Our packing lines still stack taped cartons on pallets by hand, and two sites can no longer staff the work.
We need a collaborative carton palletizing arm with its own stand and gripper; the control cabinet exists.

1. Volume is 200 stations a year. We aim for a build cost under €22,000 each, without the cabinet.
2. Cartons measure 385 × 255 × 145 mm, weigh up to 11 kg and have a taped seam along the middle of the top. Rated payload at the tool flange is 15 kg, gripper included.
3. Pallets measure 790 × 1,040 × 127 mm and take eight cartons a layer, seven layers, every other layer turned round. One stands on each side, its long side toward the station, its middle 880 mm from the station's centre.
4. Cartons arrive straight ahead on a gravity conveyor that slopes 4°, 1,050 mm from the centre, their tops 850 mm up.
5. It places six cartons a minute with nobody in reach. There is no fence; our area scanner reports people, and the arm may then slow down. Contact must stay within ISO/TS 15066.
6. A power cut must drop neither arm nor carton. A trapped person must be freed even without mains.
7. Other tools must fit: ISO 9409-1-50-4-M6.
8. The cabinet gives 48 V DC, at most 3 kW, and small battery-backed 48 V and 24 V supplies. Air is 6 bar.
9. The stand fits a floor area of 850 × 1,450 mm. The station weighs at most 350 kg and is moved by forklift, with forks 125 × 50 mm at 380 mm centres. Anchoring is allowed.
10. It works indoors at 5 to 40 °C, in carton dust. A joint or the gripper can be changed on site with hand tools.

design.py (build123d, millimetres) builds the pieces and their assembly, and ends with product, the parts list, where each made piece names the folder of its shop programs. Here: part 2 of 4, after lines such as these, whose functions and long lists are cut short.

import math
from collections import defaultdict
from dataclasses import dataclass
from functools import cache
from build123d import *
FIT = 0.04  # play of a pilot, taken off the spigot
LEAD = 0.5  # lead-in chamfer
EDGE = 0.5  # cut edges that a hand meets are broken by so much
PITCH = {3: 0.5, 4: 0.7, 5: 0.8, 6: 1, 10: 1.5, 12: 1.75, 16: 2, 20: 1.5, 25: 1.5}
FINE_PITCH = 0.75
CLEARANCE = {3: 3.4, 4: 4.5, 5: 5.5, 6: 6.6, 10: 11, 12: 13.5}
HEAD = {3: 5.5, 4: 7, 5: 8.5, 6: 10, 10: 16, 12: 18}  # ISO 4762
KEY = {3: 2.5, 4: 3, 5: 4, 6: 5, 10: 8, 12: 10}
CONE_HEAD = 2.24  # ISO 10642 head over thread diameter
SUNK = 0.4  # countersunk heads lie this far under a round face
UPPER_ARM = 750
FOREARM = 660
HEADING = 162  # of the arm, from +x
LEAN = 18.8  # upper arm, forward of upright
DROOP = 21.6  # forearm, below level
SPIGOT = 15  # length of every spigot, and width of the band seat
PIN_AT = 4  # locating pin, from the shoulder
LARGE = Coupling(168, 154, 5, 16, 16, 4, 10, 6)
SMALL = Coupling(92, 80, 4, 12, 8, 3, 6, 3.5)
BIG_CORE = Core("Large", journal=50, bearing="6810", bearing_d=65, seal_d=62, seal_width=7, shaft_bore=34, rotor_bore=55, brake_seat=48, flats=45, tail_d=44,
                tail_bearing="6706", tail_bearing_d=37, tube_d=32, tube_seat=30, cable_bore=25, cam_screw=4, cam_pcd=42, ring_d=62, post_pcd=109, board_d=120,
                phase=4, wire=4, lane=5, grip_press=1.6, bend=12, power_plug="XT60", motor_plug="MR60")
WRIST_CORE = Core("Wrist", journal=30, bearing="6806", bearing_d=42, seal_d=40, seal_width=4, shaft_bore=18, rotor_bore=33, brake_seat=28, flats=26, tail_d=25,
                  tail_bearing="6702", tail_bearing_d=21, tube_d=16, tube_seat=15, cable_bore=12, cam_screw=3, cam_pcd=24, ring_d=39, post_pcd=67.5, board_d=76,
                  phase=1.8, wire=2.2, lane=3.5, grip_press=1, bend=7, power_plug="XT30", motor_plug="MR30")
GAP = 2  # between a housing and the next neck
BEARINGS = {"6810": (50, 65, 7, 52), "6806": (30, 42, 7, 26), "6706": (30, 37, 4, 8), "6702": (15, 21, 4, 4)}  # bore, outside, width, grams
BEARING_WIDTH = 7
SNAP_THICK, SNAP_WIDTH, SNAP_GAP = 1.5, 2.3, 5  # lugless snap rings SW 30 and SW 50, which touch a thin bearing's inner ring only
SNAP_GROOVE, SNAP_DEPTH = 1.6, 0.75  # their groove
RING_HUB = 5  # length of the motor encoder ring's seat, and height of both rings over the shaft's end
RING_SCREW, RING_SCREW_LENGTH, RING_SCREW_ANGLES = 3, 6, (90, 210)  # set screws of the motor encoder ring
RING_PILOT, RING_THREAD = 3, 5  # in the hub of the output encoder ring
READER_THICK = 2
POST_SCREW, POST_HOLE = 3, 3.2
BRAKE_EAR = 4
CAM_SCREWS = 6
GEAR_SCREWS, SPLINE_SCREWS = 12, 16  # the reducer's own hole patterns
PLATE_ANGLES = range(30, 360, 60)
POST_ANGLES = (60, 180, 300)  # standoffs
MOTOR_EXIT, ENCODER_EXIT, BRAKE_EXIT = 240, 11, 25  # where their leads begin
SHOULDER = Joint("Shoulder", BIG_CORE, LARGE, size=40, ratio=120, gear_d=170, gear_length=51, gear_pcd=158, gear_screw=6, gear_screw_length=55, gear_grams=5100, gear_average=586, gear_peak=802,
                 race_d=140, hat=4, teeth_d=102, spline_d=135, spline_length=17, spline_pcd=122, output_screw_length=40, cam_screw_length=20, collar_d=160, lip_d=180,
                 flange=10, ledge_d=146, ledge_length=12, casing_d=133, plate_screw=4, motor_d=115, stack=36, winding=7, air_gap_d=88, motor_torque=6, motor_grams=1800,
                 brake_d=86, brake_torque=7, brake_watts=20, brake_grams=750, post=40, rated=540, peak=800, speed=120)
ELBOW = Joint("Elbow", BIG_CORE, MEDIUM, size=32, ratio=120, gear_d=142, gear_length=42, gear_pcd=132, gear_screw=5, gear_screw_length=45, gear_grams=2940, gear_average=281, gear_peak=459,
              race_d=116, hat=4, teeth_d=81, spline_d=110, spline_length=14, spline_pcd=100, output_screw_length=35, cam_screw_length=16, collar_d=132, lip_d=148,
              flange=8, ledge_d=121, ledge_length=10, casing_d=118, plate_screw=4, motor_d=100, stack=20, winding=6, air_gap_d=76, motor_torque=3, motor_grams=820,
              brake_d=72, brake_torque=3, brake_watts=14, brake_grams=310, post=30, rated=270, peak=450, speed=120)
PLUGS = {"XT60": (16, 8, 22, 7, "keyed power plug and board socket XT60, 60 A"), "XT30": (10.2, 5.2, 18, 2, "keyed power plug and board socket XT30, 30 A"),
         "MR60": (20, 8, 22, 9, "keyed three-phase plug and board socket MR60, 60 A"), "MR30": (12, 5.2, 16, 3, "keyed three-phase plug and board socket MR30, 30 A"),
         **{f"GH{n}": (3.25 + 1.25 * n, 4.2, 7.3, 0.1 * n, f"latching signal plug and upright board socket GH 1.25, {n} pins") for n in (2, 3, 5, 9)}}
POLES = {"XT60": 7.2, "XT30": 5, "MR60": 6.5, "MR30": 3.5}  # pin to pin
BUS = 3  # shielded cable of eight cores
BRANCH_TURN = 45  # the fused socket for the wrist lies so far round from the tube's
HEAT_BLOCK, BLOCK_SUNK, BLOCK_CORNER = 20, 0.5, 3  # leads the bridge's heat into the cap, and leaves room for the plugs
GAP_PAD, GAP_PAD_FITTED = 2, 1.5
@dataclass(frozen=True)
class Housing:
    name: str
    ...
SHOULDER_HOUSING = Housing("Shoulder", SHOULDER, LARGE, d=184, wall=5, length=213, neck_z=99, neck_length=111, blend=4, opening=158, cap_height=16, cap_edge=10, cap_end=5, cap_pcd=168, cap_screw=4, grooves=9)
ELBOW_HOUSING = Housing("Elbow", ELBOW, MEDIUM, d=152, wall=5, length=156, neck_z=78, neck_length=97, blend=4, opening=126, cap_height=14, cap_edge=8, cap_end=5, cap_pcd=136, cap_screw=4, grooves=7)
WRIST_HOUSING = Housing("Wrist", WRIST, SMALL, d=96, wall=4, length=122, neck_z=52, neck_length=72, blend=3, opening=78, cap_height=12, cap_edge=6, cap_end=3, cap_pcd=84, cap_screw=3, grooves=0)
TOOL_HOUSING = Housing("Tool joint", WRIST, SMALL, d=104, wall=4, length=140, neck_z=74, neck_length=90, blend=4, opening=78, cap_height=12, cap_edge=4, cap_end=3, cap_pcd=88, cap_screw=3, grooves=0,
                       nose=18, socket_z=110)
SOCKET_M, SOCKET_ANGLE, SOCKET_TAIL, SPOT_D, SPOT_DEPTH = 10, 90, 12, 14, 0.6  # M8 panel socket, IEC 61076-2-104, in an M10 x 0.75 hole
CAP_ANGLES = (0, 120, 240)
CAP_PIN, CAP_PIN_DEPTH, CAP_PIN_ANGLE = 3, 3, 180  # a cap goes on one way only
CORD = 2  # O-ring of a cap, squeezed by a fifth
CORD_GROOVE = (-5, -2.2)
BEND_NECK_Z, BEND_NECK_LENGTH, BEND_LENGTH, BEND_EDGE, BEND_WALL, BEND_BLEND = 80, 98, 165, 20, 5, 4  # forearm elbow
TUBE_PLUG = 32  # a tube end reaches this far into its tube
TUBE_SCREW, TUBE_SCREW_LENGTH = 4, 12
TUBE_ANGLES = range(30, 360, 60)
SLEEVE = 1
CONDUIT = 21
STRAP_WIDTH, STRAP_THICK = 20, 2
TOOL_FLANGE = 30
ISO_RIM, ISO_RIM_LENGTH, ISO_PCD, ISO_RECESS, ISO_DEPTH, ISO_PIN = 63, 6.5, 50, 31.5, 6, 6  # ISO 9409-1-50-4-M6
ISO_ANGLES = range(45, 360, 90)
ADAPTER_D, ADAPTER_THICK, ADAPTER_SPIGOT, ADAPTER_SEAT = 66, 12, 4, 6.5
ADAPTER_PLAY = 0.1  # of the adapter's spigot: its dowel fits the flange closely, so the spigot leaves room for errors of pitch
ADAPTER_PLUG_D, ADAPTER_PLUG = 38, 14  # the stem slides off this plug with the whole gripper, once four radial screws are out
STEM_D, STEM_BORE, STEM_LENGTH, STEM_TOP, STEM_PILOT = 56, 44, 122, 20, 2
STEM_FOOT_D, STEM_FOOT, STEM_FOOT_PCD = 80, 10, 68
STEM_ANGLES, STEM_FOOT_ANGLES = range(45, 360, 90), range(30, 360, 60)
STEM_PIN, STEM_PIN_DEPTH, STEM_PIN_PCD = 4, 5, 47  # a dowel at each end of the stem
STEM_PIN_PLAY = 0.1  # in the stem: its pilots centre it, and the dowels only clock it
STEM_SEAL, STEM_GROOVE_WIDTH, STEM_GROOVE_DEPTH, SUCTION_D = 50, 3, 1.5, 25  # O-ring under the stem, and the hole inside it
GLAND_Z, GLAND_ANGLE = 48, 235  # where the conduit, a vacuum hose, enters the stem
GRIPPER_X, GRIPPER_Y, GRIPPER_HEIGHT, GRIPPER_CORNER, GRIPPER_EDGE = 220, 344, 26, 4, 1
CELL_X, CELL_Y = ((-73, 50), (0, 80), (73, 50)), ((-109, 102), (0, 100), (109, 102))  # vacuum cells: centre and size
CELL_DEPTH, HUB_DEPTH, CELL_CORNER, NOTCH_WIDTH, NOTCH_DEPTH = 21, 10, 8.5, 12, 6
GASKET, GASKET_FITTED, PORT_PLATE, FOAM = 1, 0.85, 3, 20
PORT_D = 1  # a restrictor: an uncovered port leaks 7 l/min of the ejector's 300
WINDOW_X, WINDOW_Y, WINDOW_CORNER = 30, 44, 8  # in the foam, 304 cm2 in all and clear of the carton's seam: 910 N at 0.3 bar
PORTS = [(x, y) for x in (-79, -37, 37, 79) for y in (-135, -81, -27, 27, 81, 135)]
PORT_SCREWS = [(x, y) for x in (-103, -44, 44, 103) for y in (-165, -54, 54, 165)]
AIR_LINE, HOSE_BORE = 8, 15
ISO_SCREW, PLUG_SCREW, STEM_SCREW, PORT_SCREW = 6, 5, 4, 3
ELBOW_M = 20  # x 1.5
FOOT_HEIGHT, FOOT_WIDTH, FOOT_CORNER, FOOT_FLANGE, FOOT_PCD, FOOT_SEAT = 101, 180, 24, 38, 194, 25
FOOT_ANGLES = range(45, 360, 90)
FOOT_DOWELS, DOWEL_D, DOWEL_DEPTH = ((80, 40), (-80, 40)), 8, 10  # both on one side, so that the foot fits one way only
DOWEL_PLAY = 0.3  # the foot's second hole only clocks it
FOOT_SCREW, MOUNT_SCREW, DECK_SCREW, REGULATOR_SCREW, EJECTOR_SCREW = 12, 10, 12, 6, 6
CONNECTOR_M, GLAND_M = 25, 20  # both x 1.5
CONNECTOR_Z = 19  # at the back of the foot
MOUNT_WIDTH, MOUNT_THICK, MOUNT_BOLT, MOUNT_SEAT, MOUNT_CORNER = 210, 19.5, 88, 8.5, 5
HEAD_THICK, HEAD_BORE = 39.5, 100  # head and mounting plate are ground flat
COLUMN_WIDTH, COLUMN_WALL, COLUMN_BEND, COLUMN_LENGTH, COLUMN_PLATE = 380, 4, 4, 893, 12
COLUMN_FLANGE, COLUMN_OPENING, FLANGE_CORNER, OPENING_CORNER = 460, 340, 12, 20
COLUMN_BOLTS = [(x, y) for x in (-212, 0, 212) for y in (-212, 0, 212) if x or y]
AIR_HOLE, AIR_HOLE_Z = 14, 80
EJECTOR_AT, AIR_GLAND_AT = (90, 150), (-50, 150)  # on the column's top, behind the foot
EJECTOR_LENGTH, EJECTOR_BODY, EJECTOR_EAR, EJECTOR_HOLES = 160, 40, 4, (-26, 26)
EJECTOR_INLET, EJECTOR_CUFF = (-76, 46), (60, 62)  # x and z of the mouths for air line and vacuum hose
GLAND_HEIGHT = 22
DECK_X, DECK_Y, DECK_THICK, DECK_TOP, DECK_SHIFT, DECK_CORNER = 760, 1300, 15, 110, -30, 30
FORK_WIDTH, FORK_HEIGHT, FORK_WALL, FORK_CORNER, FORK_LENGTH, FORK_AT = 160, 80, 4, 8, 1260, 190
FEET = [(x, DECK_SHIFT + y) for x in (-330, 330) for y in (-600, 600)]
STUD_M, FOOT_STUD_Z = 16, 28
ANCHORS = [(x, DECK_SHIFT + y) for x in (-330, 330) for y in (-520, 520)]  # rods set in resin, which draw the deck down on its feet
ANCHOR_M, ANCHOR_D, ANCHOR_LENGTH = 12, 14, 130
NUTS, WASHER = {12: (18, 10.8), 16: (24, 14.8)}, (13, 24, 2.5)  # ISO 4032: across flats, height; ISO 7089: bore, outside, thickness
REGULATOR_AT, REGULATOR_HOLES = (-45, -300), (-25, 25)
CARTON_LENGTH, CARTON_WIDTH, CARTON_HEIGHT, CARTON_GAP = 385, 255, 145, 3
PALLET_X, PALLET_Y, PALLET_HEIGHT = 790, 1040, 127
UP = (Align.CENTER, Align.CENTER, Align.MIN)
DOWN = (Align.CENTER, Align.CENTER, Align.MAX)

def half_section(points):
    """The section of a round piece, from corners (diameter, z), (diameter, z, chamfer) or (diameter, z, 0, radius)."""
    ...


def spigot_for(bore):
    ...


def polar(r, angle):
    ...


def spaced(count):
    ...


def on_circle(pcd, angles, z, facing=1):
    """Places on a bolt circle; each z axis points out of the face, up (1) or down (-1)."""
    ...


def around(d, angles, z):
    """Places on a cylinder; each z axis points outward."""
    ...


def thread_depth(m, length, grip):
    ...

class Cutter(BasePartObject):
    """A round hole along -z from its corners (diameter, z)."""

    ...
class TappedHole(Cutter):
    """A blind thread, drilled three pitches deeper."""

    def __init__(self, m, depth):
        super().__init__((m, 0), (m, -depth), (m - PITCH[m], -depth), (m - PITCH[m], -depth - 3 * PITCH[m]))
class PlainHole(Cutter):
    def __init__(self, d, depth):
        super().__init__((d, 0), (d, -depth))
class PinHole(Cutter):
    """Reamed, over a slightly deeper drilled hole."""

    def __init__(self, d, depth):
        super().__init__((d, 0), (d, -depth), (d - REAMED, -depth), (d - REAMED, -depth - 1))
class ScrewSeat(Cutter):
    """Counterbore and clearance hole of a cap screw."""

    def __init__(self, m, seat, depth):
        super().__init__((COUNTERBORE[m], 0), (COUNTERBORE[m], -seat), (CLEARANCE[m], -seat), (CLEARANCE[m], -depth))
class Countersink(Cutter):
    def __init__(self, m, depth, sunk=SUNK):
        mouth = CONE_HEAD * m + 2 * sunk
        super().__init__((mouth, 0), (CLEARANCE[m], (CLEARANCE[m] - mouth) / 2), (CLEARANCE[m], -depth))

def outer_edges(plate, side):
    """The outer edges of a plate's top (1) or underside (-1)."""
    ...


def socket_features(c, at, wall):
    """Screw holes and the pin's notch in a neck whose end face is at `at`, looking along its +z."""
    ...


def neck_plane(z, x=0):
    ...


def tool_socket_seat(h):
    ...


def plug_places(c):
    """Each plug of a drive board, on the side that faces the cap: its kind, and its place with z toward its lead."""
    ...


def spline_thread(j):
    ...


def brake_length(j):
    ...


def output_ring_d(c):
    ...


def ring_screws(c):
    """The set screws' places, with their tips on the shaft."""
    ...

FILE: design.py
@cache
def make_output_ring(c):
    """Its hub is piloted and screwed on the output tube, until its lip bears on the tube's end."""
    hub, lip = c.tail_bearing_d - 2, RING_HUB - 1
    front = lip - RING_THREAD - RING_PILOT
    with BuildPart() as ring:
        revolve(half_section([(c.tube_seat, front, 0.3), (hub, front, 0.3), (hub, 1), (output_ring_d(c), 1), (output_ring_d(c), RING_HUB, 0.3), (c.cable_bore + 1, RING_HUB), (c.cable_bore + 1, lip), (c.tube_seat, lip)]), Axis.Z)
        with Locations((0, 0, RING_HUB)):  # slots for a peg key
            Box(c.tube_seat + 2, 2, 1, align=DOWN, mode=Mode.SUBTRACT)
    return ring.part


def reader_socket_r(c):
    return c.ring_d / 2 - 1


@cache
def make_encoder_reader(c):
    with BuildPart() as reader:
        with BuildSketch():
            Circle(c.ring_d / 2)
            with PolarLocations(c.post_pcd / 4, 3, POST_ANGLES[0]):
                SlotCenterToCenter(c.post_pcd / 2, 8)
            Circle(c.cable_bore / 2 + 1, mode=Mode.SUBTRACT)
            with PolarLocations(c.post_pcd / 2, 3, POST_ANGLES[0]):
                Circle(POST_HOLE / 2, mode=Mode.SUBTRACT)
        extrude(amount=READER_THICK)
        for d in (c.ring_d - 6, output_ring_d(c) - 5):  # a sensor over each ring
            with Locations((0, d / 2, 0)):
                Box(5, 4, 1.4, align=DOWN)
        with Locations(Rot(0, 0, ENCODER_EXIT) * Pos(reader_socket_r(c), 0, READER_THICK)):
            Box(5, *PLUGS["GH5"][:2], align=(Align.MAX, Align.CENTER, Align.MIN))
    return reader.part


@cache
def make_plug(kind):
    width, thick, length = PLUGS[kind][:3]
    with BuildPart() as plug:
        with BuildSketch() as outline:
            Rectangle(thick, width)
            chamfer(outline.vertices().group_by(Axis.Y)[-1], thick / 4)  # the key
        extrude(amount=length)
    return plug.part


# ---------------------------------------------------------------- links
def tube_end_section(e):
    c, end = e.coupling, e.length + TUBE_PLUG
    mouth, bore, room = c.bore - 18, round(e.plug_d) - 14, e.body_d - 14
    inside = [(bore, e.length - 6), (room, e.length - 14), *([(room, e.lip + e.flare - 6), (mouth, -2)] if mouth > room else [])] if room > bore + 12 else []
    return [(mouth if inside else bore, -SPIGOT, LEAD), (spigot_for(c.bore), -SPIGOT, LEAD), (spigot_for(c.bore), 0), (c.neck_d, 0, 0.3), (c.neck_d, e.lip, 0, 4), (e.body_d, e.lip + e.flare, 0, 20),
            (e.body_d, e.length, LEAD), (e.plug_d, e.length), (e.plug_d, end, 1), (bore, end, 1), *inside]


@cache
def make_tube_end(e):
    c = e.coupling
    with BuildPart() as end:
        revolve(half_section(tube_end_section(e)), Axis.Z)
        with Locations(*around(c.bore, c.angles, -SPIGOT / 2)):
            PlainHole(c.screw, 11)
        with Locations(*around(c.bore, [0], -PIN_AT)):
            PinHole(c.pin_d, c.pin_depth)
        with Locations(*around(e.plug_d, TUBE_ANGLES, e.length + TUBE_PLUG / 2)):
            PlainHole(TUBE_SCREW, 9)
    return end.part


def link_tube_section(e, length):
    bore = e.tube_d - 2 * e.tube_wall
    return [(bore, 0, LEAD), (e.tube_d, 0, 0.3), (e.tube_d, length, 0.3), (bore, length, LEAD)]


@cache
def make_link_tube(e, length):
    with BuildPart() as tube:
        revolve(half_section(link_tube_section(e, length)), Axis.Z)
        for z in (TUBE_PLUG / 2, length - TUBE_PLUG / 2):
            with Locations(*around(e.tube_d, TUBE_ANGLES, z)):
                Countersink(TUBE_SCREW, e.tube_wall + 1)
    return tube.part


@cache
def make_sleeve(e, length):
    with BuildPart() as sleeve:
        Cylinder(e.tube_d / 2 + SLEEVE, length, align=UP)
        Hole(e.tube_d / 2)
    return sleeve.part


def conduit_offset(d):
    return (d + CONDUIT) / 2 + 0.5


@cache
def make_strap(d):
    """Round a link of diameter d and the conduit, which lies toward +x."""
    with BuildPart() as strap:
        for grow, mode in ((STRAP_THICK, Mode.ADD), (0, Mode.SUBTRACT)):
            big, small, apart = d / 2 + grow, CONDUIT / 2 + 0.3 + grow, conduit_offset(d)
            angle = math.degrees(math.acos((big - small) / apart))
            (bx, by), (sx, sy) = polar(big, angle), polar(small, angle)
            with BuildSketch() as outline:
                with BuildLine():
                    ThreePointArc((bx, by), (-big, 0), (bx, -by))
                    Line((bx, -by), (apart + sx, -sy))
                    ThreePointArc((apart + sx, -sy), (apart + small, 0), (apart + sx, sy))
                    Line((apart + sx, sy), (bx, by))
                make_face()
            extrude(amount=STRAP_WIDTH / 2, both=True, mode=mode)
    return strap.part


# ---------------------------------------------------------------- tool
FLANGE_FLOOR = -SPIGOT - 0.5


def tool_flange_section():
    c, rim = SMALL, ISO_RIM_LENGTH - TOOL_FLANGE
    return [(c.bore, 0, LEAD), (c.seat_d, 0, 0.3), (c.seat_d, -SPIGOT - 1, 0, 2), (ISO_RIM + 6, rim), (ISO_RIM, rim), (ISO_RIM, -TOOL_FLANGE, 0.3), (ISO_RECESS, -TOOL_FLANGE, LEAD),
            (ISO_RECESS, ISO_DEPTH - TOOL_FLANGE), (0, ISO_DEPTH - TOOL_FLANGE), (0, FLANGE_FLOOR), (c.bore, FLANGE_FLOOR)]


@cache
def make_tool_flange():
    with BuildPart() as flange:
        revolve(half_section(tool_flange_section()), Axis.Z)
        with Locations(*on_circle(ISO_PCD, ISO_ANGLES, -TOOL_FLANGE, -1)):
            PlainHole(ISO_SCREW, TOOL_FLANGE - SPIGOT)
        with Locations(*on_circle(ISO_PCD, [0], -TOOL_FLANGE, -1)):  # a tool's dowel slides into it
            PinHole(ISO_PIN, ISO_DEPTH + 1)
        socket_features(SMALL, Location(), (SMALL.seat_d - SMALL.bore) / 2)
    return flange.part


@cache
def make_tool_socket():
    with BuildPart() as socket:
        revolve(half_section([(0, -SOCKET_TAIL), (SOCKET_M, -SOCKET_TAIL, 0.5), (SOCKET_M, 0), (13, 0), (13, 3, 0.4), (8, 3), (8, -4), (5.4, -4), (5.4, 2.5), (0, 2.5)]), Axis.Z)
        with Locations(*on_circle(3.5, range(45, 360, 90), 2.5)):
            PlainHole(1, 6)
    return socket.part


PLUG_THREAD = thread_depth(PLUG_SCREW, 16, (STEM_D - ADAPTER_PLUG_D) / 2 - SUNK)
PLUG_SCREW_AT = (ADAPTER_PLUG + 1) / 2  # from the stem's top


def adapter_section():
    spigot, plug, end = ISO_RECESS - ADAPTER_PLAY, ADAPTER_PLUG_D - FIT, -ADAPTER_THICK - ADAPTER_PLUG
    return [(0, ADAPTER_SPIGOT), (spigot, ADAPTER_SPIGOT, LEAD), (spigot, 0), (ADAPTER_D, 0, LEAD), (ADAPTER_D, -ADAPTER_THICK, 1), (plug, -ADAPTER_THICK), (plug, end, 1), (0, end)]


@cache
def make_stem_adapter():
    with BuildPart() as adapter:
        revolve(half_section(adapter_section()), Axis.Z)
        with Locations(*on_circle(ISO_PCD, ISO_ANGLES, -ADAPTER_THICK, -1)):
            ScrewSeat(ISO_SCREW, ADAPTER_SEAT, ADAPTER_THICK)
        with Locations(*around(ADAPTER_PLUG_D, STEM_ANGLES, -ADAPTER_THICK - PLUG_SCREW_AT)):
            TappedHole(PLUG_SCREW, PLUG_THREAD)
        with Locations(*on_circle(ISO_PCD, [0], 0)):
            PinHole(ISO_PIN, ISO_DEPTH)
        with Locations(*on_circle(STEM_PIN_PCD, [180], -ADAPTER_THICK, -1)):
            PinHole(STEM_PIN, STEM_PIN_DEPTH)
    return adapter.part


def stem_section():
    """Its bore is the duct from hose to gripper; a web closes it under the adapter's plug."""
    floor = STEM_LENGTH - ADAPTER_PLUG - 1
    return [(STEM_BORE, 0, LEAD), (STEM_FOOT_D - FIT, 0, LEAD), (STEM_FOOT_D - FIT, STEM_FOOT, LEAD), (STEM_D, STEM_FOOT, 0, 1), (STEM_D, STEM_LENGTH, LEAD), (ADAPTER_PLUG_D, STEM_LENGTH, LEAD),
            (ADAPTER_PLUG_D, floor), (0, floor), (0, STEM_LENGTH - STEM_TOP), (STEM_BORE, STEM_LENGTH - STEM_TOP)]


def stem_pin_holes():
    return on_circle(STEM_PIN_PCD, [180], STEM_LENGTH) + on_circle(STEM_FOOT_PCD, [0], 0, -1)


@cache
def make_stem():
    with BuildPart() as stem:
        revolve(half_section(stem_section()), Axis.Z)
        with Locations(*around(STEM_D, STEM_ANGLES, STEM_LENGTH - PLUG_SCREW_AT)):
            Countersink(PLUG_SCREW, (STEM_D - ADAPTER_PLUG_D) / 2 + 1)
        with Locations(*on_circle(STEM_FOOT_PCD, STEM_FOOT_ANGLES, STEM_FOOT)):
            Countersink(STEM_SCREW, STEM_FOOT, 0)
        with Locations(*stem_pin_holes()):
            PinHole(STEM_PIN + STEM_PIN_PLAY, STEM_PIN_DEPTH + 0.5)
        with Locations(*around(STEM_D, [GLAND_ANGLE], GLAND_Z)):
            PlainHole(ELBOW_M, 10)
    return stem.part


CELLS = [(x, y, width, length) for x, width in CELL_X for y, length in CELL_Y]
CELL_LINKS = [((CELL_X[0][0], y), (CELL_X[-1][0], y)) for y, _ in CELL_Y] + [((0, CELL_Y[0][0]), (0, CELL_Y[-1][0]))]  # notches that join the cells
HUB_WALL = GRIPPER_HEIGHT - HUB_DEPTH - STEM_PILOT
HUB_THREAD = thread_depth(STEM_SCREW, 16, STEM_FOOT)  # blind, so that the vacuum has no leak
PORT_THREAD = thread_depth(PORT_SCREW, 10, GASKET_FITTED + PORT_PLATE)


@cache
def make_gripper_body():
    with BuildPart() as body:
        with BuildSketch():
            RectangleRounded(GRIPPER_X, GRIPPER_Y, GRIPPER_CORNER)
        extrude(amount=GRIPPER_HEIGHT)
        chamfer(body.edges().group_by(Axis.Z)[-1], GRIPPER_EDGE)
        for x, y, width, length in CELLS:
            with BuildSketch():
                with Locations((x, y)):
                    RectangleRounded(width, length, CELL_CORNER)
            extrude(amount=CELL_DEPTH if x or y else HUB_DEPTH, mode=Mode.SUBTRACT)
        with BuildSketch():
            for a, b in CELL_LINKS:
                SlotCenterPoint(((a[0] + b[0]) / 2, (a[1] + b[1]) / 2), b, NOTCH_WIDTH)
        extrude(amount=NOTCH_DEPTH, mode=Mode.SUBTRACT)
        with Locations((0, 0, GRIPPER_HEIGHT)):
            Cutter((STEM_FOOT_D + 2 * LEAD, 0), (STEM_FOOT_D, -LEAD), (STEM_FOOT_D, -STEM_PILOT))
            PlainHole(SUCTION_D, GRIPPER_HEIGHT)
        with BuildSketch(Plane.XY.offset(GRIPPER_HEIGHT - STEM_PILOT)):
            Circle(STEM_SEAL / 2 + STEM_GROOVE_WIDTH)
            Circle(STEM_SEAL / 2, mode=Mode.SUBTRACT)
        extrude(amount=-STEM_GROOVE_DEPTH, mode=Mode.SUBTRACT)
        with Locations(*on_circle(STEM_FOOT_PCD, [0], GRIPPER_HEIGHT - STEM_PILOT)):
            PinHole(STEM_PIN, STEM_PIN_DEPTH)
        with Locations(*on_circle(STEM_FOOT_PCD, STEM_FOOT_ANGLES, GRIPPER_HEIGHT - STEM_PILOT)):
            TappedHole(STEM_SCREW, HUB_THREAD)
        with Locations(*[Pos(x, y) * Rot(180, 0, 0) for x, y in PORT_SCREWS]):
            TappedHole(PORT_SCREW, PORT_THREAD)
    return body.part


@cache
def make_gripper_gasket():
    with BuildPart() as gasket:
        with BuildSketch():
            RectangleRounded(GRIPPER_X, GRIPPER_Y, GRIPPER_CORNER)
            for x, y, width, length in CELLS:
                with Locations((x, y)):
                    RectangleRounded(width, length, CELL_CORNER, mode=Mode.SUBTRACT)
            with Locations(*PORT_SCREWS):
                Circle(CLEARANCE[PORT_SCREW] / 2, mode=Mode.SUBTRACT)
        extrude(amount=GASKET)
    return gasket.part


@cache
def make_port_plate():
    with BuildPart() as plate:
        with BuildSketch():
            RectangleRounded(GRIPPER_X, GRIPPER_Y, GRIPPER_CORNER)
            with Locations(*PORTS):
                Circle(PORT_D / 2, mode=Mode.SUBTRACT)
        extrude(amount=PORT_PLATE)
        with Locations(*[Pos(x, y) * Rot(180, 0, 0) for x, y in PORT_SCREWS]):
            Countersink(PORT_SCREW, PORT_PLATE, 0)
    return plate.part


@cache
def make_foam_pad():
    with BuildPart() as pad:
        with BuildSketch():
            RectangleRounded(GRIPPER_X, GRIPPER_Y, GRIPPER_CORNER)
            with Locations(*PORTS):
                RectangleRounded(WINDOW_X, WINDOW_Y, WINDOW_CORNER, mode=Mode.SUBTRACT)
        extrude(amount=FOAM)
    return pad.part


GLAND_REACH, GLAND_MOUTH, GLAND_THREAD = 16, 24, 8


@cache
def make_conduit_elbow():
    """Its thread points to -z, and the hose leaves toward +x."""
    with BuildPart() as elbow:
        revolve(half_section([(0, -GLAND_THREAD), (ELBOW_M, -GLAND_THREAD, 1), (ELBOW_M, 0), (0, 0)]), Axis.Z)
        Cylinder(11.5, GLAND_REACH, align=UP)
        with Locations((0, 0, GLAND_REACH)):
            Sphere(12)
        with Locations(neck_plane(GLAND_REACH)):
            Cylinder(12.5, GLAND_MOUTH, align=UP)
            Cylinder(HOSE_BORE / 2, GLAND_MOUTH, align=UP, mode=Mode.SUBTRACT)
        with Locations((0, 0, GLAND_REACH + 4)):
            PlainHole(HOSE_BORE - 1, GLAND_REACH + 4 + GLAND_THREAD)
    return elbow.part


# ---------------------------------------------------------------- foot, column and base frame
def foot_section(flange_d):
    c = LARGE
    return [(c.bore, 0, LEAD), (flange_d, 0), (flange_d, FOOT_FLANGE), (c.neck_d, FOOT_FLANGE, 0, 2), (c.neck_d, FOOT_HEIGHT - SPIGOT), (c.seat_d, FOOT_HEIGHT - SPIGOT), (c.seat_d, FOOT_HEIGHT), (c.bore, FOOT_HEIGHT, LEAD)]


def foot_outline():
    with BuildSketch() as outline:
        Rectangle(FOOT_WIDTH, FOOT_WIDTH)
        chamfer(outline.vertices(), FOOT_CORNER)
    return outline.sketch


@cache
def make_foot():
    with BuildPart() as foot:
        revolve(half_section(foot_section(2 * FOOT_WIDTH)), Axis.Z)
        extrude(foot_outline(), amount=FOOT_HEIGHT, mode=Mode.INTERSECT)
        chamfer(foot.edges().filter_by(GeomType.LINE).filter_by_position(Axis.Z, FOOT_FLANGE - EDGE, FOOT_FLANGE + EDGE), EDGE)
        with Locations(*on_circle(FOOT_PCD, FOOT_ANGLES, FOOT_FLANGE)):
            ScrewSeat(FOOT_SCREW, FOOT_FLANGE - FOOT_SEAT, FOOT_FLANGE)
        with Locations(Pos(*FOOT_DOWELS[0]) * Rot(180, 0, 0)):
            PinHole(DOWEL_D, DOWEL_DEPTH + 1)
        with Locations(Pos(*FOOT_DOWELS[1]) * Rot(180, 0, 0)):
            PlainHole(DOWEL_D + DOWEL_PLAY, DOWEL_DEPTH + 1)
        with Locations(*around(FOOT_WIDTH, [90], CONNECTOR_Z)):
            PlainHole(CONNECTOR_M, 18)
        socket_features(LARGE, Pos(0, 0, FOOT_HEIGHT), (LARGE.seat_d - LARGE.bore) / 2)
    return foot.part


CONNECTOR_THREAD = 14


@cache
def make_base_connector():
    with BuildPart() as connector:
        revolve(half_section([(0, -CONNECTOR_THREAD), (25, -CONNECTOR_THREAD, 1), (25, 0), (32, 0), (32, 5, 1), (28, 5), (28, 24, 1), (23, 24), (23, 12), (0, 12)]), Axis.Z)
    return connector.part


MOUNT_BOLTS = [(x, y) for x in (-MOUNT_BOLT, MOUNT_BOLT) for y in (-MOUNT_BOLT, MOUNT_BOLT)]
HEAD_THREAD = thread_depth(MOUNT_SCREW, 25, MOUNT_SEAT)


@cache
def make_mounting_plate():
    with BuildPart() as plate:
        with BuildSketch():
            RectangleRounded(MOUNT_WIDTH, MOUNT_WIDTH, MOUNT_CORNER)
        extrude(amount=MOUNT_THICK)
        with Locations(*[(x, y, MOUNT_THICK) for x, y in MOUNT_BOLTS]):
            ScrewSeat(MOUNT_SCREW, MOUNT_THICK - MOUNT_SEAT, MOUNT_THICK)
        chamfer(plate.edges().group_by(Axis.Z)[-1] + outer_edges(plate, -1), EDGE)
        with Locations(*on_circle(FOOT_PCD, FOOT_ANGLES, MOUNT_THICK)):
            PlainHole(FOOT_SCREW, MOUNT_THICK)
        with Locations(*[(x, y, MOUNT_THICK) for x, y in FOOT_DOWELS]):
            PinHole(DOWEL_D, DOWEL_DEPTH)
    return plate.part


@cache
def make_column_head():
    with BuildPart() as head:
        with BuildSketch():
            RectangleRounded(MOUNT_WIDTH, MOUNT_WIDTH, MOUNT_CORNER)
            Circle(HEAD_BORE / 2, mode=Mode.SUBTRACT)
        extrude(amount=HEAD_THICK)
        chamfer(outer_edges(head, 1), EDGE)
        with Locations(*[(x, y, HEAD_THICK) for x, y in MOUNT_BOLTS]):
            TappedHole(MOUNT_SCREW, HEAD_THREAD)
    return head.part


EJECTOR_SCREWS = [(EJECTOR_AT[0], EJECTOR_AT[1] + y) for y in EJECTOR_HOLES]


@cache
def make_ejector():
    (inlet_x, inlet_z), (cuff_x, cuff_z), end = EJECTOR_INLET, EJECTOR_CUFF, EJECTOR_LENGTH / 2
    with BuildPart() as ejector:
        Box(EJECTOR_LENGTH, EJECTOR_BODY, EJECTOR_BODY, align=UP)
        chamfer(ejector.edges().group_by(Axis.Z)[-1], 2)
        Box(20, 2 * EJECTOR_HOLES[1] + 14, EJECTOR_EAR, align=UP)
        with Locations(*[(0, y, EJECTOR_EAR) for y in EJECTOR_HOLES]):
            PlainHole(CLEARANCE[EJECTOR_SCREW], EJECTOR_EAR)
        with Locations((inlet_x, 0, inlet_z)):  # push-in elbow
            Box(24, 14, 2 * (inlet_z - EJECTOR_BODY), align=(Align.MIN, Align.CENTER, Align.CENTER))
        with Locations((20, 0, EJECTOR_BODY)):  # lid of the filter
            Cylinder(16, 6, align=UP)
        with Locations((cuff_x, 0, cuff_z)):
            Cylinder(13, cuff_z - EJECTOR_BODY, align=DOWN)
            PlainHole(HOSE_BORE, cuff_z - EJECTOR_BODY)
        with Locations(neck_plane(EJECTOR_BODY / 2, end)):  # silencer
            Cylinder(15, 15, align=UP)
        with Locations(neck_plane(EJECTOR_BODY / 2, -end)):  # M12 plug for the cabinet's cable
            Cylinder(6, 14, align=DOWN)
    return ejector.part


@cache
def make_air_gland():
    with BuildPart() as gland:
        revolve(half_section([(AIR_LINE, -10), (GLAND_M, -10, 1), (GLAND_M, 0), (24, 0), (24, GLAND_HEIGHT, 3), (AIR_LINE, GLAND_HEIGHT)]), Axis.Z)
    return gland.part


@cache
def make_column_top():
    with BuildPart() as top:
        with BuildSketch():
            RectangleRounded(COLUMN_WIDTH, COLUMN_WIDTH, COLUMN_BEND + COLUMN_WALL)
            Circle(HEAD_BORE / 2, mode=Mode.SUBTRACT)
            with Locations(AIR_GLAND_AT):
                Circle(GLAND_M / 2, mode=Mode.SUBTRACT)
            with Locations(*EJECTOR_SCREWS):
                Circle(EJECTOR_SCREW / 2, mode=Mode.SUBTRACT)
        extrude(amount=COLUMN_PLATE)
        chamfer(outer_edges(top, 1), EDGE)
    return top.part


@cache
def make_column_shell():
    """Half of the column: a channel with its back toward -y."""
    with BuildPart() as shell:
        with BuildSketch():
            RectangleRounded(COLUMN_WIDTH, COLUMN_WIDTH, COLUMN_BEND + COLUMN_WALL)
            RectangleRounded(COLUMN_WIDTH - 2 * COLUMN_WALL, COLUMN_WIDTH - 2 * COLUMN_WALL, COLUMN_BEND, mode=Mode.SUBTRACT)
            Rectangle(COLUMN_WIDTH, COLUMN_WIDTH, align=(Align.CENTER, Align.MIN), mode=Mode.SUBTRACT)
        extrude(amount=COLUMN_LENGTH)
        with Locations(*around(COLUMN_WIDTH, [270], AIR_HOLE_Z)):
            PlainHole(AIR_HOLE, COLUMN_WALL)
    return shell.part


@cache
def make_column_flange():
    with BuildPart() as flange:
        with BuildSketch():
            RectangleRounded(COLUMN_FLANGE, COLUMN_FLANGE, FLANGE_CORNER)
            RectangleRounded(COLUMN_OPENING, COLUMN_OPENING, OPENING_CORNER, mode=Mode.SUBTRACT)
            with Locations(*COLUMN_BOLTS):
                Circle(CLEARANCE[DECK_SCREW] / 2, mode=Mode.SUBTRACT)
        extrude(amount=COLUMN_PLATE)
        chamfer(outer_edges(flange, 1), EDGE)
    return flange.part


REGULATOR_SCREWS = [(REGULATOR_AT[0] + x, REGULATOR_AT[1] + 36) for x in REGULATOR_HOLES]


@cache
def make_deck():
    with BuildPart() as deck:
        with BuildSketch():
            with Locations((0, DECK_SHIFT)):
                RectangleRounded(DECK_X, DECK_Y, DECK_CORNER)
        extrude(amount=DECK_THICK)
        chamfer(outer_edges(deck, 1) + outer_edges(deck, -1), EDGE)
        with Locations(*[(x, y, DECK_THICK) for x, y in COLUMN_BOLTS]):
            PlainHole(DECK_SCREW, DECK_THICK)
        with Locations(*[(x, y, DECK_THICK) for x, y in FEET]):
            PlainHole(STUD_M, DECK_THICK)
        with Locations(*[(x, y, DECK_THICK) for x, y in ANCHORS]):
            PlainHole(ANCHOR_D, DECK_THICK)
        with Locations(*[(x, y, DECK_THICK) for x, y in REGULATOR_SCREWS]):
            PlainHole(REGULATOR_SCREW, DECK_THICK)
    return deck.part


@cache
def make_fork_tube():
    with BuildPart() as tube:
        with BuildSketch(Plane.XZ):
            RectangleRounded(FORK_WIDTH, FORK_HEIGHT, FORK_CORNER)
            RectangleRounded(FORK_WIDTH - 2 * FORK_WALL, FORK_HEIGHT - 2 * FORK_WALL, FORK_CORNER - FORK_WALL, mode=Mode.SUBTRACT)
        extrude(amount=FORK_LENGTH / 2, both=True)
        chamfer(tube.faces().filter_by(Axis.Y).edges(), EDGE)
    return tube.part


@cache
def make_levelling_stud():
    with BuildPart() as stud:
        Cylinder(STUD_M / 2, 100, align=UP)
        chamfer(stud.edges().sort_by(Axis.Z)[-1], 1)
        with BuildSketch():
            RegularPolygon(19 / 2, 6, major_radius=False)
        extrude(amount=-7)
        with Locations((0, 0, 11 - FOOT_STUD_Z)):
            Sphere(8)
            Cylinder(4.6, 10, align=UP)
    return stud.part


@cache
def make_levelling_base():
    with BuildPart() as base:
        revolve(half_section([(0, 0), (80, 0), (80, 5.2, 0, 2), (27, 11.6), (23, 14.8), (0, 14.8)]), Axis.Z)
        with Locations((0, 0, 11)):
            Sphere(8.02, mode=Mode.SUBTRACT)
    return base.part


@cache
def make_grommet():
    with BuildPart() as grommet:
        revolve(half_section([(9, 2), (20, 2, 0, 1), (20, 0), (AIR_HOLE, 0), (AIR_HOLE, -COLUMN_WALL), (17, -COLUMN_WALL), (AIR_HOLE, -COLUMN_WALL - 2), (9, -COLUMN_WALL - 2)]), Axis.Z)
    return grommet.part


REGULATOR_PORT_Z, REGULATOR_BODY = 82, 44


@cache
def make_regulator():
    with BuildPart() as regulator:
        with Locations((0, 0, REGULATOR_PORT_Z)):
            Box(REGULATOR_BODY, REGULATOR_BODY, 30)
        revolve(half_section([(0, 12), (10, 12), (10, 22), (36, 22, 0, 10), (36, 100), (30, 100), (30, 126, 3), (0, 126)]), Axis.Z)  # bowl and knob
        with Locations(Pos(0, -REGULATOR_BODY / 2, REGULATOR_PORT_Z) * Rot(90, 0, 0)):
            Cylinder(20, 18, align=UP)  # gauge
        with Locations((0, REGULATOR_BODY / 2, 0)):  # bracket
            Box(70, 3, 96, align=(Align.CENTER, Align.MIN, Align.MIN))
            Box(70, 24, 3, align=(Align.CENTER, Align.MIN, Align.MIN))
        with Locations(*[(x, 36, 3) for x in REGULATOR_HOLES]):
            PlainHole(CLEARANCE[REGULATOR_SCREW], 3)
        with Locations(*around(REGULATOR_BODY, (0, 180), REGULATOR_PORT_Z)):  # push-in fittings
            Cylinder(8, 16, align=UP)
    return regulator.part


# ---------------------------------------------------------------- standard parts
@cache
def make_screw(m, length):
    with BuildPart() as screw:
        revolve(half_section([(0, -length), (m, -length, 0.6 * PITCH[m]), (m, 0), (HEAD[m], 0), (HEAD[m], m, m / 10), (0, m)]), Axis.Z)
        with BuildSketch(Plane.XY.offset(m)):
            RegularPolygon(KEY[m] / 2, 6, major_radius=False)
        extrude(amount=-0.55 * m, mode=Mode.SUBTRACT)
    return screw.part


@cache
def make_countersunk_screw(m, length):
    with BuildPart() as screw:
        revolve(half_section([(0, -length), (m, -length, 0.6 * PITCH[m]), (m, (1 - CONE_HEAD) * m / 2), (CONE_HEAD * m, 0), (0, 0)]), Axis.Z)
        with BuildSketch():
            RegularPolygon(0.3 * m, 6, major_radius=False)
        extrude(amount=-0.44 * m, mode=Mode.SUBTRACT)
    return screw.part


@cache
def make_pin(d, length):
    with BuildPart() as pin:
        revolve(half_section([(0, 0), (d, 0, d / 10), (d, length, d / 10), (0, length)]), Axis.Z)
    return pin.part


@cache
def make_set_screw(m, length):
    with BuildPart() as screw:
        revolve(half_section([(0, -length), (m, -length, 0.7 * PITCH[m]), (m, 0), (0, 0)]), Axis.Z)
        with BuildSketch():
            RegularPolygon(m / 4, 6, major_radius=False)
        extrude(amount=-0.78 * m, mode=Mode.SUBTRACT)
    return screw.part


@cache
def make_anchor_rod():
    with BuildPart() as rod:
        revolve(half_section([(0, -ANCHOR_LENGTH), (ANCHOR_M, -ANCHOR_LENGTH, 0.6), (ANCHOR_M, 0), (0, 0)]), Axis.Z)
    return rod.part


@cache
def make_nut(m):
    flats, height = NUTS[m]
    with BuildPart() as nut:
        with BuildSketch():
            RegularPolygon(flats / 2, 6, major_radius=False)
            Circle(m / 2, mode=Mode.SUBTRACT)
        extrude(amount=height)
    return nut.part


@cache
def make_washer():
    bore, d, thick = WASHER
    with BuildPart() as washer:
        Cylinder(d / 2, thick, align=UP)
        Hole(bore / 2)
    return washer.part


def standoff_thread(length):
    return min(6, length - 2)


@cache
def make_standoff(length):
    with BuildPart() as standoff:
        with BuildSketch():
            RegularPolygon(2.75, 6, major_radius=False, rotation=30)
        extrude(amount=length)
        Cylinder(1.5, 6, align=DOWN)
        with Locations((0, 0, length)):
            PlainHole(3, standoff_thread(length))
    return standoff.part


@cache
def make_o_ring(bore):
    with BuildPart() as ring:
        Torus((bore + CORD) / 2, CORD / 2)
    return ring.part


@cache
def make_carton():
    with BuildPart() as carton:
        Box(CARTON_WIDTH, CARTON_LENGTH, CARTON_HEIGHT, align=UP)
        chamfer(carton.edges(), 3)
        with Locations((0, 0, CARTON_HEIGHT)):  # where the flaps meet
            Box(2, CARTON_LENGTH, 1, align=DOWN, mode=Mode.SUBTRACT)
    return carton.part

@cache
def make_pallet():
    with BuildPart() as pallet:
        with BuildSketch():
            RectangleRounded(PALLET_X, PALLET_Y, 40)
        extrude(amount=PALLET_HEIGHT)
        with Locations(*[(x, 0, 0) for x in (-175, 175)]):  # fork openings
            Box(240, PALLET_Y, 85, align=UP, mode=Mode.SUBTRACT)
        with Locations(*[(0, y, 20) for y in (-225, 225)]):
            Box(PALLET_X, 320, 65, align=UP, mode=Mode.SUBTRACT)
    return pallet.part


# ---------------------------------------------------------------- where the axes lie
def frame(origin, z, x):
    return Plane(origin, x_dir=x, z_dir=z).location


def point(at, *xyz):
    return list((at * Pos(*xyz)).position)


def way(at, *xyz):
    return list(((at * Pos(*xyz)).position - at.position).normalized())


VERTICAL = Vector(0, 0, 1)
REACH = Vector(*polar(1, HEADING), 0)
SIDE = VERTICAL.cross(REACH)  # along J2, toward its cap
ALONG_UPPER = REACH * math.sin(math.radians(LEAN)) + VERTICAL * math.cos(math.radians(LEAN))
ALONG_FORE = REACH * math.cos(math.radians(DROOP)) - VERTICAL * math.sin(math.radians(DROOP))

COLUMN_TOP = DECK_TOP + COLUMN_PLATE + COLUMN_LENGTH
HEAD_Z = COLUMN_TOP + COLUMN_PLATE
FOOT_Z = HEAD_Z + HEAD_THICK + MOUNT_THICK
SHOULDER_Z = FOOT_Z + FOOT_HEIGHT + GAP + SHOULDER_HOUSING.neck_z
UPPER_SIDE = SHOULDER_HOUSING.neck_length + GAP + SHOULDER_HOUSING.neck_z
FORE_SIDE = UPPER_SIDE - ELBOW_HOUSING.neck_z - GAP - BEND_NECK_Z
WRIST_SIDE = FORE_SIDE + WRIST_HOUSING.neck_z + GAP + WRIST_HOUSING.neck_length
WRIST_REACH = WRIST_HOUSING.neck_z + GAP + TOOL_HOUSING.neck_length

SHOULDER_AT = VERTICAL * SHOULDER_Z
ELBOW_AT = SHOULDER_AT + ALONG_UPPER * UPPER_ARM
WRIST_AT = ELBOW_AT + ALONG_FORE * FOREARM
TOOL_AT = WRIST_AT + SIDE * WRIST_SIDE + REACH * WRIST_REACH


@dataclass(frozen=True)
class Pivot:
    """One axis: the housing's frame, and that of the output flange in it."""
    name: str
    housing: Housing
    at: Location
    output: Location
    case: str  # body of the housing
    driven: str  # body of the output
    limits: tuple

    neck = property(lambda p: p.at * neck_plane(p.housing.neck_z, p.housing.neck_length).location)
    socket = property(lambda p: p.output * Pos(0, 0, -GAP))
    rotor = property(lambda p: f"{p.name} rotor")
    face = property(lambda p: p.at * Pos(0, 0, p.housing.board_top))  # the drive board's side toward the cap
    leads = property(lambda p: BIG_CORE if p.housing.joint is SHOULDER else WRIST_CORE)  # size of the wires in its tube
    grip_turn = property(lambda p: BRANCH_TURN if p.housing.joint is ELBOW else 0)
    grip = property(lambda p: p.face * Rot(0, 0, p.grip_turn))  # the wires lie along its x, and along the mouth's
    mouth = property(lambda p: p.socket * Pos(0, 0, -SPIGOT) * Rot(0, 0, 180 if p.driven == "stand" else 90))


def pivot(name, housing, centre, rear, neck, clock, case, driven, limits):
    origin = centre - rear * housing.neck_z
    return Pivot(name, housing, frame(origin, rear, neck), frame(origin, rear, clock), case, driven, limits)


def about(limit, now):
    return round(-limit - now, 1), round(limit - now, 1)


J1 = pivot("J1", SHOULDER_HOUSING, SHOULDER_AT, VERTICAL, SIDE, (1, 0, 0), "shoulder", "stand", about(180, HEADING - 270))
J2 = pivot("J2", SHOULDER_HOUSING, SHOULDER_AT + SIDE * UPPER_SIDE, SIDE, ALONG_UPPER, VERTICAL, "upper arm", "shoulder", about(175, LEAN))
J3 = pivot("J3", ELBOW_HOUSING, ELBOW_AT + SIDE * UPPER_SIDE, SIDE, -ALONG_UPPER, ALONG_FORE, "upper arm", "forearm", about(160, 90 + DROOP - LEAN))
J4 = pivot("J4", WRIST_HOUSING, WRIST_AT + SIDE * FORE_SIDE, -SIDE, -ALONG_FORE, -REACH, "forearm", "wrist 1", about(175, -DROOP))
J5 = pivot("J5", WRIST_HOUSING, WRIST_AT + SIDE * WRIST_SIDE, -REACH, -SIDE, VERTICAL, "wrist 1", "wrist 2", about(175, 0))
J6 = pivot("J6", TOOL_HOUSING, TOOL_AT, VERTICAL, -REACH, (1, 0, 0), "wrist 2", "tool", about(360, 0))
PIVOTS = (J1, J2, J3, J4, J5, J6)  # the ranges are each joint's own; within them the controller keeps the arm off column, floor and stack
# No wire passes J6. While the vacuum hose is fitted, the program keeps J6 within the half turn that unwinds it.

FOOT_AT = Pos(0, 0, FOOT_Z)
BEND_NECK = J3.socket * neck_plane(-BEND_NECK_Z, BEND_NECK_LENGTH).location
FLANGE_FACE = J6.socket * Pos(0, 0, -TOOL_FLANGE)
STEM_AT = FLANGE_FACE * Pos(0, 0, -ADAPTER_THICK - STEM_LENGTH)
GRIPPER_AT = STEM_AT * Pos(0, 0, STEM_PILOT - GRIPPER_HEIGHT)
PAD_AT = GRIPPER_AT * Pos(0, 0, -GASKET_FITTED - PORT_PLATE - FOAM)
GLAND_AT = STEM_AT * around(STEM_D, [GLAND_ANGLE], GLAND_Z)[0] * Rot(0, 0, 205)
CONNECTOR_AT = FOOT_AT * around(FOOT_WIDTH, [90], CONNECTOR_Z)[0]
UPPER_LINE = frame(SHOULDER_AT + SIDE * UPPER_SIDE, ALONG_UPPER, ALONG_UPPER.cross(SIDE))  # x points to the conduit
FORE_LINE = frame(ELBOW_AT + SIDE * FORE_SIDE, ALONG_FORE, ALONG_FORE.cross(SIDE)) * Rot(0, 0, 12)

# ---------------------------------------------------------------- copies, joins and order of assembly
# Every screw in the arm is set with thread locker, and every coupling's shoulder with liquid gasket; neither is listed as a join
places, bodies, pieces, joins = defaultdict(list), defaultdict(list, stand=[]), {}, []
couples, drives, joints = [], [], []


def put(piece, body, *where):
    """Places copies of a piece on a body, and gives their names."""
    first = len(places[piece])
    places[piece] += where
    names = [f"{piece}-{first + k + 1}" for k in range(len(where))]
    bodies[body] += names
    return names


def made(piece, material, finish, folder=None, **more):
    pieces[piece] = {"folder": folder or piece.lower().replace(" ", "_"), "material": material, "finish": finish, **more}
    return piece


def bought(piece, name, material=None, finish=None, grams=None, **more):
    pieces[piece] = {"bought": name, **({"material": material, "finish": finish, "grams": round(grams, 1)} if material else {}), **more}
    return piece


def thread(male, m, start, end, pitch=None):
    return {"male": male, "d": m, "pitch": pitch or PITCH[m], "from": list(start), "to": list(end)}


def screw(m, length):
    return bought(f"Screw M{m}x{length}", f"ISO4762 M{m}x{length}")


def countersunk(m, length):
    return bought(f"Countersunk screw M{m}x{length}", f"ISO10642 M{m}x{length}")


def pin(d, length):
    return bought(f"Pin {d}x{length}", f"ISO2338 {d}x{length}")


def nut(m):
    return bought(f"Nut M{m}", f"ISO4032 M{m}")


def o_ring(bore):
    return bought(f"O-ring {bore}", f"ORING {bore}x{CORD}")


def wire_grip(p):
    c = p.housing.joint.core
    return bought(f"{p.housing.joint.name} wire grip", f"slit sealing insert for a {c.cable_bore} bore, holes {p.leads.wire}, {p.leads.wire} and {BUS}", "rubber NBR", "black rubber", c.cable_bore ** 2 / 170)


def standoff(length):
    return bought(f"Standoff M3x{length}", f"male-female hexagon standoff M3 x {length} + 6, 5.5 across flats, brass", "brass", "brass", 0.18 * length + 0.4,
                  threads=[thread(True, 3, (0, 0, 0), (0, 0, -6)), thread(False, 3, (0, 0, length), (0, 0, length - standoff_thread(length)))])


def plug(kind):
    return bought(f"Plug {kind}", PLUGS[kind][4], "PA6", "yellow plastic" if kind in POLES else "white plastic", PLUGS[kind][3])


def join(how, first, second):
    joins.extend([a, b, how] for a in first for b in second)


def step(names, at, side=1, travel=30):
    """The copies come along the z axis of `at`, from that side."""
    return {"put": names, "from": way(at, 0, 0, side), "travel": travel}


def one_by_one(names, where, travel):
    return [step([name], at, 1, travel) for name, at in zip(names, where)]


def group(name, first, *steps):
    return {"group": name, "steps": [{"put": first}, *steps]}


def locating_pin(c, socket, body, into):
    at = socket * around(c.bore - 2 * c.pin_depth, [0], -PIN_AT)[0]
    name = put(pin(c.pin_d, c.pin_length), body, at)
    join("press", name, into)
    return step(name, at, 1, 15)


def fasten(c, socket, body, band="white"):
    """The radial screws of a coupling, and the band over them."""
    where = [socket * at for at in around(c.seat_d - 2 * SUNK, c.angles, -SPIGOT / 2)]
    steps = one_by_one(put(countersunk(c.screw, c.screw_length), body, *where), where, 20)
    if band:  # it is stretched over the neck before the coupling is entered, and pulled back over the screws
        piece = made(f"{band.capitalize()} cover band {c.neck_d}", "silicone", BAND_FINISH[band], f"cover_band_{c.neck_d}")
        steps.append({"put": put(piece, body, socket), "in_place": "opened"})
    return steps


BAND_FINISH = {"white": "#ececec plastic", "black": "black rubber"}
WHITE, BLACK = "white paint", "#16181d paint"


def bearing(number, at, outer_body, inner_body):
    bore, d, width, grams = BEARINGS[number]
    name = f"sealed thin section ball bearing {number}-2RS, {bore} x {d} x {width}"
    return (put(bought(f"Bearing {number} outer ring", name, "bearing steel", "ground steel", grams / 2), outer_body, at)
            + put(bought(f"Bearing {number} inner ring", name, "bearing steel", "ground steel", grams / 2), inner_body, at))


def build_motor(p):
    """Rotor, stator, brake and motor encoder in their casing."""
    j, c, at, case, rotor = p.housing.joint, p.housing.joint.core, p.at, p.case, p.rotor
    z = lambda height: at * Pos(0, 0, height)
    motor = f"frameless torque motor {j.motor_d} x {j.stack}, bore {c.rotor_bore}, {j.motor_torque} N m, 48 V, {j.speed * (j.ratio + 1) // 6} rpm, with thermistor"
    brake = f"spring-applied hollow brake {j.brake_torque} N m, 48 V {j.brake_watts} W, holds open on 24 V, {j.brake_d} x {brake_length(j)}"

    shaft = put(made(f"{j.name} rotor shaft", "alloy steel 42CrMo4", "ground steel"), rotor, at)
    magnets = put(bought(f"{j.name} motor rotor", motor, "steel ring with neodymium magnets", "nickel", 0.3 * j.motor_grams), rotor, at)
    front, rear = bearing(c.bearing, z(j.front_z), case, rotor), bearing(c.bearing, z(j.plate_z), case, rotor)
    snap = put(bought(f"{c.name} snap ring", f"shaft circlip without lugs, snap ring SW {c.journal} x {SNAP_THICK}, groove {c.snap_d} x {SNAP_GROOVE}", "spring steel", "blackened steel", c.journal / 12),
               rotor, z(j.front_z))
    bore_snap = put(bought(f"{c.name} bore snap ring", f"bore circlip without lugs, snap ring SB {c.bearing_d} x {SNAP_THICK}, groove {c.bore_snap_d} x {SNAP_GROOVE}", "spring steel", "blackened steel",
                           c.bearing_d / 12), case, z(j.bore_snap_z))
    tail = bearing(c.tail_bearing, z(j.tail_bearing_z), rotor, p.driven)
    casing = put(made(f"{j.name} motor casing", "aluminium 6061-T6", "aluminium"), case, at)
    seal = put(bought(f"{c.name} shaft seal", f"rotary shaft seal {c.journal} x {c.seal_d} x {c.seal_width}, type A, nbr", "rubber NBR", "black rubber", c.seal_width * c.journal / 30), case, z(j.seal_z))
    stator = put(bought(f"{j.name} motor stator", motor, "laminated silicon steel", "steel", 0.45 * j.motor_grams), case, at)
    windings = put(bought(f"{j.name} motor windings", motor, "copper, potted", "copper", 0.25 * j.motor_grams), case, at)
    spring = put(bought(f"{c.name} wave spring", f"wave spring washer for bearing {c.bearing}, {c.bearing_d - 0.4} x {c.bearing_d - 7} x 0.5, 4 free, 75 N", "spring steel", "bright steel", c.bearing_d / 26, flexible=True),
                 case, z(j.plate_z + BEARING_WIDTH))
    plate = put(made(f"{j.name} rear plate", "aluminium 6061-T6", "aluminium"), case, at)
    plate_screws = put(screw(j.plate_screw, j.plate_screw_length), case, *[at * a for a in on_circle(j.plate_pcd, PLATE_ANGLES, j.plate_back)])
    brake_parts = (put(bought(f"{j.name} brake magnet", brake, "steel with a potted coil", "blackened steel", 0.86 * j.brake_grams), case, z(j.plate_back))
                   + put(bought(f"{j.name} brake armature", brake, "steel", "steel", 0.07 * j.brake_grams), case, z(j.plate_back))
                   + put(bought(f"{j.name} brake disc", brake, "steel with friction linings", "brown plastic", 0.07 * j.brake_grams), rotor, z(j.plate_back)))
    brake_screws = put(screw(POST_SCREW, 10), case, *[at * a for a in on_circle(j.brake_pcd, j.brake_angles, j.plate_back + BRAKE_EAR)])
    threads = [thread(False, RING_SCREW, (*polar(c.ring_d / 2, a), -RING_HUB / 2), (*polar(c.tail_d / 2, a), -RING_HUB / 2)) for a in RING_SCREW_ANGLES]
    ring = put(bought(f"{c.name} motor encoder ring", f"magnetic encoder ring {c.ring_d}, 17 bit, on a set screw hub, bore {c.tail_d}", "aluminium with a magnetised rim", "dark grey plastic", c.ring_d ** 2 / 90,
                      threads=threads), rotor, z(j.tail))
    seats = [z(j.tail) * a for a in ring_screws(c)]
    set_screws = put(bought(f"Set screw M{RING_SCREW}x{RING_SCREW_LENGTH}", f"ISO4026 M{RING_SCREW}x{RING_SCREW_LENGTH}"), rotor, *seats)
    posts = put(standoff(j.post), case, *[at * a for a in on_circle(c.post_pcd, POST_ANGLES, j.plate_back)])

    join("glue", magnets, shaft)
    join("press", [front[1], rear[1], tail[0]], shaft)
    join("snap", snap, shaft)
    join("snap", bore_snap, casing)
    join("press", seal, casing)
    join("glue", [*stator, front[0]], casing)
    joints.append({"name": rotor, "type": "hinge", "on": case, "moves": rotor, "at": point(at, 0, 0, j.ledge), "axis": way(at, 0, 0, 1)})
    drives.append({"joint": p.name, "by": stator + magnets, "rated": j.rated, "peak": j.peak, "speed": j.speed, "brake": True})
    return casing, [group(f"{p.name} shaft", shaft, step(magnets, at, 1, 130), step(rear, at, 1, 60), step(tail, at, 1, 15)),
                    group(f"{p.name} motor", casing, step(front, at, 1, 90), step(bore_snap, at, 1, 90), step(stator + windings, at, 1, 70), step([f"@{p.name} shaft"], at, 1, 120),
                          step(snap, at, -1, 60), step(seal, at, -1, 60), step(spring, at, 1, 55), step(plate, at, 1, 55),
                          step(plate_screws, at), step(brake_parts, at, 1, 40), step(brake_screws, at), step(ring, at, 1, 15), *one_by_one(set_screws, seats, 15), step(posts, at, 1, 15))]


def build_board(p):
    """A drive board with the sockets that its joint uses: J3 feeds the wrist from the fused branch, and no supply leaves J6."""
    c, unused = p.housing.joint.core, "tube power" if p in (J3, J6) else "branch"
    board = put(made(f"{c.name} drive board", "FR4", "green plastic"), p.case, p.face * Rot(180, 0, 0))
    plugs = [put(plug(kind), p.case, p.face * where)[0] for name, (kind, where) in plug_places(c).items() if name != unused]
    grip = put(wire_grip(p), p.case, p.grip)
    join("solder", plugs, board)
    join("press", grip, board)
    return group(f"{p.name} board", board, step(plugs, p.at, 1, 10), step(grip, p.at, 1, 10))


def build_output(p, flange, tube):
    """The output flange with its tube. The grip in the tube's mouth and the one in the board hold the wires off its wall, and take their twist and pull."""
    steps = [step(tube, p.at, 1, 25), locating_pin(p.housing.joint.output, p.socket, p.driven, flange)]
    join("glue", flange, tube)
    if p is not J6:
        grip = put(wire_grip(p), p.driven, p.mouth * Rot(180, 0, 0))
        join("press", grip, tube)
        steps.append(step(grip, p.at, -1, 10))
    return group(f"{p.name} output", flange, *steps)


def build_joint(p):
    """The whole joint, built aside from its housing inward; its cap stays off. The housing is warmed to take motor and gear."""
    h, at, out, case, driven = p.housing, p.at, p.output, p.case, p.driven
    j, c = h.joint, h.joint.core
    casing, steps = build_motor(p)
    gear = f"strain wave reducer, hat type {j.size}, {j.ratio} to 1, high-torque series, {j.gear_average} N m average and {j.gear_peak} N m repeated peak, with crossed roller bearing {j.gear_d}"
    part = lambda name, share, finish, body, where, **more: put(bought(f"{j.name} {name}", gear, "alloy steel", finish, share * j.gear_grams, **more), body, where)
    threads = [thread(False, j.gear_screw, (*polar(j.spline_pcd / 2, a), j.spline_length), (*polar(j.spline_pcd / 2, a), j.spline_length + spline_thread(j))) for a in j.spline_angles]

    housing = put(made(f"{h.name} housing", "aluminium A356", WHITE), case, at)
    outer, flexspline = part("roller bearing outer ring", 0.29, "ground steel", case, at), part("flexspline", 0.08, "blackened steel", case, at)
    inner, spline = part("roller bearing inner ring", 0.3, "ground steel", driven, out, threads=threads), part("circular spline", 0.16, "grey steel", driven, out)
    cam, balls = part("wave generator", 0.11, "bright steel", p.rotor, at), part("wave generator bearing", 0.06, "ground steel", p.rotor, at)
    gear_screws = put(screw(j.gear_screw, j.gear_screw_length), case, *[at * a for a in on_circle(j.gear_pcd, spaced(GEAR_SCREWS), j.race_z, -1)])
    cam_screws = put(screw(c.cam_screw, j.cam_screw_length), p.rotor, *[at * a for a in on_circle(c.cam_pcd, spaced(CAM_SCREWS), j.cam_screw_z, -1)])
    slide = put(made(f"{j.name} slide ring", "PTFE", "white plastic"), case, at)
    flange = put(made(f"{j.name} output flange", "aluminium 7075-T6", "aluminium"), driven, out)
    tube = put(made(f"{j.name} output tube", "aluminium 6061-T6", "aluminium"), driven, out)
    output_screws = put(screw(j.gear_screw, j.output_screw_length), driven, *[out * a for a in on_circle(j.spline_pcd, j.spline_angles, j.output_screw_z, -1)])
    hub = [thread(False, c.tube_seat, (0, 0, RING_HUB - 1 - RING_THREAD), (0, 0, RING_HUB - 1), FINE_PITCH)]
    ring = put(bought(f"{c.name} output encoder ring", f"magnetic encoder ring {output_ring_d(c)}, absolute 19 bit, on a hub M{c.tube_seat} x {FINE_PITCH}", "aluminium with a magnetised rim", "dark grey plastic",
                      c.ring_d ** 2 / 250, threads=hub), driven, out * Pos(0, 0, j.tail))
    reader = put(bought(f"{c.name} encoder reader", f"reader board for two nested magnetic encoder rings {c.ring_d}, 3.3 V", "FR4", "green plastic", c.ring_d / 5), case, at * Pos(0, 0, j.reader_z))
    posts = put(standoff(h.board_post), case, *[at * a for a in on_circle(c.post_pcd, POST_ANGLES, j.reader_z + READER_THICK)])
    board_screws = put(screw(POST_SCREW, 6), case, *[p.face * a for a in on_circle(c.post_pcd, POST_ANGLES, 0)])

    join("press", slide + casing, housing)
    inboard = p in (J1, J2)  # here the housing is the link that moves
    axis = VERTICAL if p in (J1, J6) else REACH if p is J5 else SIDE
    joints.append({"name": p.name, "type": "hinge", "on": driven if inboard else case, "moves": case if inboard else driven, "at": point(at, 0, 0, j.race_z), "axis": list(axis), "range": list(p.limits)})
    sense = round(axis.dot(Vector(way(at, 0, 0, 1)))) * (-1 if inboard else 1)
    couples.append({"follows": p.rotor, "drive": p.name, "ratio": sense * (j.ratio + 1), "between": balls + (flexspline if inboard else spline), "unit": True})
    return [*steps, build_output(p, flange, tube), build_board(p),
            group(p.name, housing, step([f"@{p.name} motor"], at, -1, 180), step(outer + flexspline + inner + spline + cam + balls, at, -1, 60), step(gear_screws, at, -1, 80), step(cam_screws, at, -1, 30),
                  step(slide, at, -1, 10), step([f"@{p.name} output"], at, -1, 180), step(output_screws, at, -1, 50), step(ring, at, 1, 70), step(reader, at, 1, 70), step(posts, at, 1, 70),
                  step([f"@{p.name} board"], at, 1, 80), step(board_screws, at, 1, 60))]


def fit_tool_socket():
    at = J6.at * tool_socket_seat(TOOL_HOUSING)
    socket = bought("Tool socket", "panel socket M8, 4 pins, A-coded, 24 V 3 A, with lead and O-ring", "brass", "nickel", 7, threads=[thread(True, SOCKET_M, (0, 0, 0), (0, 0, -SOCKET_TAIL), FINE_PITCH)])
    return step(put(socket, J6.case, at), at, 1, 15)


def close_cap(p):
    """The heat block's pad presses on the board behind its bridge."""
    h, c, at = p.housing, p.housing.joint.core, p.at * Pos(0, 0, p.housing.length)
    x, y, length, width = c.plan.land
    block_at = at * Pos(x, y, h.cap_inside + BLOCK_SUNK)
    cap = put(made(f"{h.name} cap", "aluminium 6061-T6", WHITE), p.case, at)
    ring = put(o_ring(h.opening - 2 * CORD), p.case, at * Pos(0, 0, sum(CORD_GROOVE) / 2))
    block = put(made(f"{c.name} heat block", "aluminium 6061-T6", "aluminium"), p.case, block_at)
    pad = put(bought(f"{c.name} gap pad", f"soft insulating thermal gap pad {length} x {width} x {GAP_PAD}, 6 W/mK, self-adhesive", "silicone", "pink plastic", 0.003 * length * width * GAP_PAD),
              p.case, block_at * Pos(0, 0, -HEAT_BLOCK))
    dowel = put(pin(CAP_PIN, 2 * CAP_PIN_DEPTH), p.case, at * on_circle(h.cap_pin_pcd, [CAP_PIN_ANGLE], -CAP_PIN_DEPTH)[0])
    screws = put(screw(h.cap_screw, h.cap_screw_length), p.case, *[at * a for a in on_circle(h.cap_pcd, CAP_ANGLES, h.cap_seat)])

    join("glue", cap + pad, block)  # to the cap with heat-conducting epoxy
    join("press", dowel, [name for name in bodies[p.case] if name.startswith(f"{h.name} housing")])
    return [group(f"{p.name} cap", cap, step(ring, at, -1, 10), step(block, at, -1), step(pad, at, -1)), step(dowel, at, 1, 10), step([f"@{p.name} cap"], at), step(screws, at)]
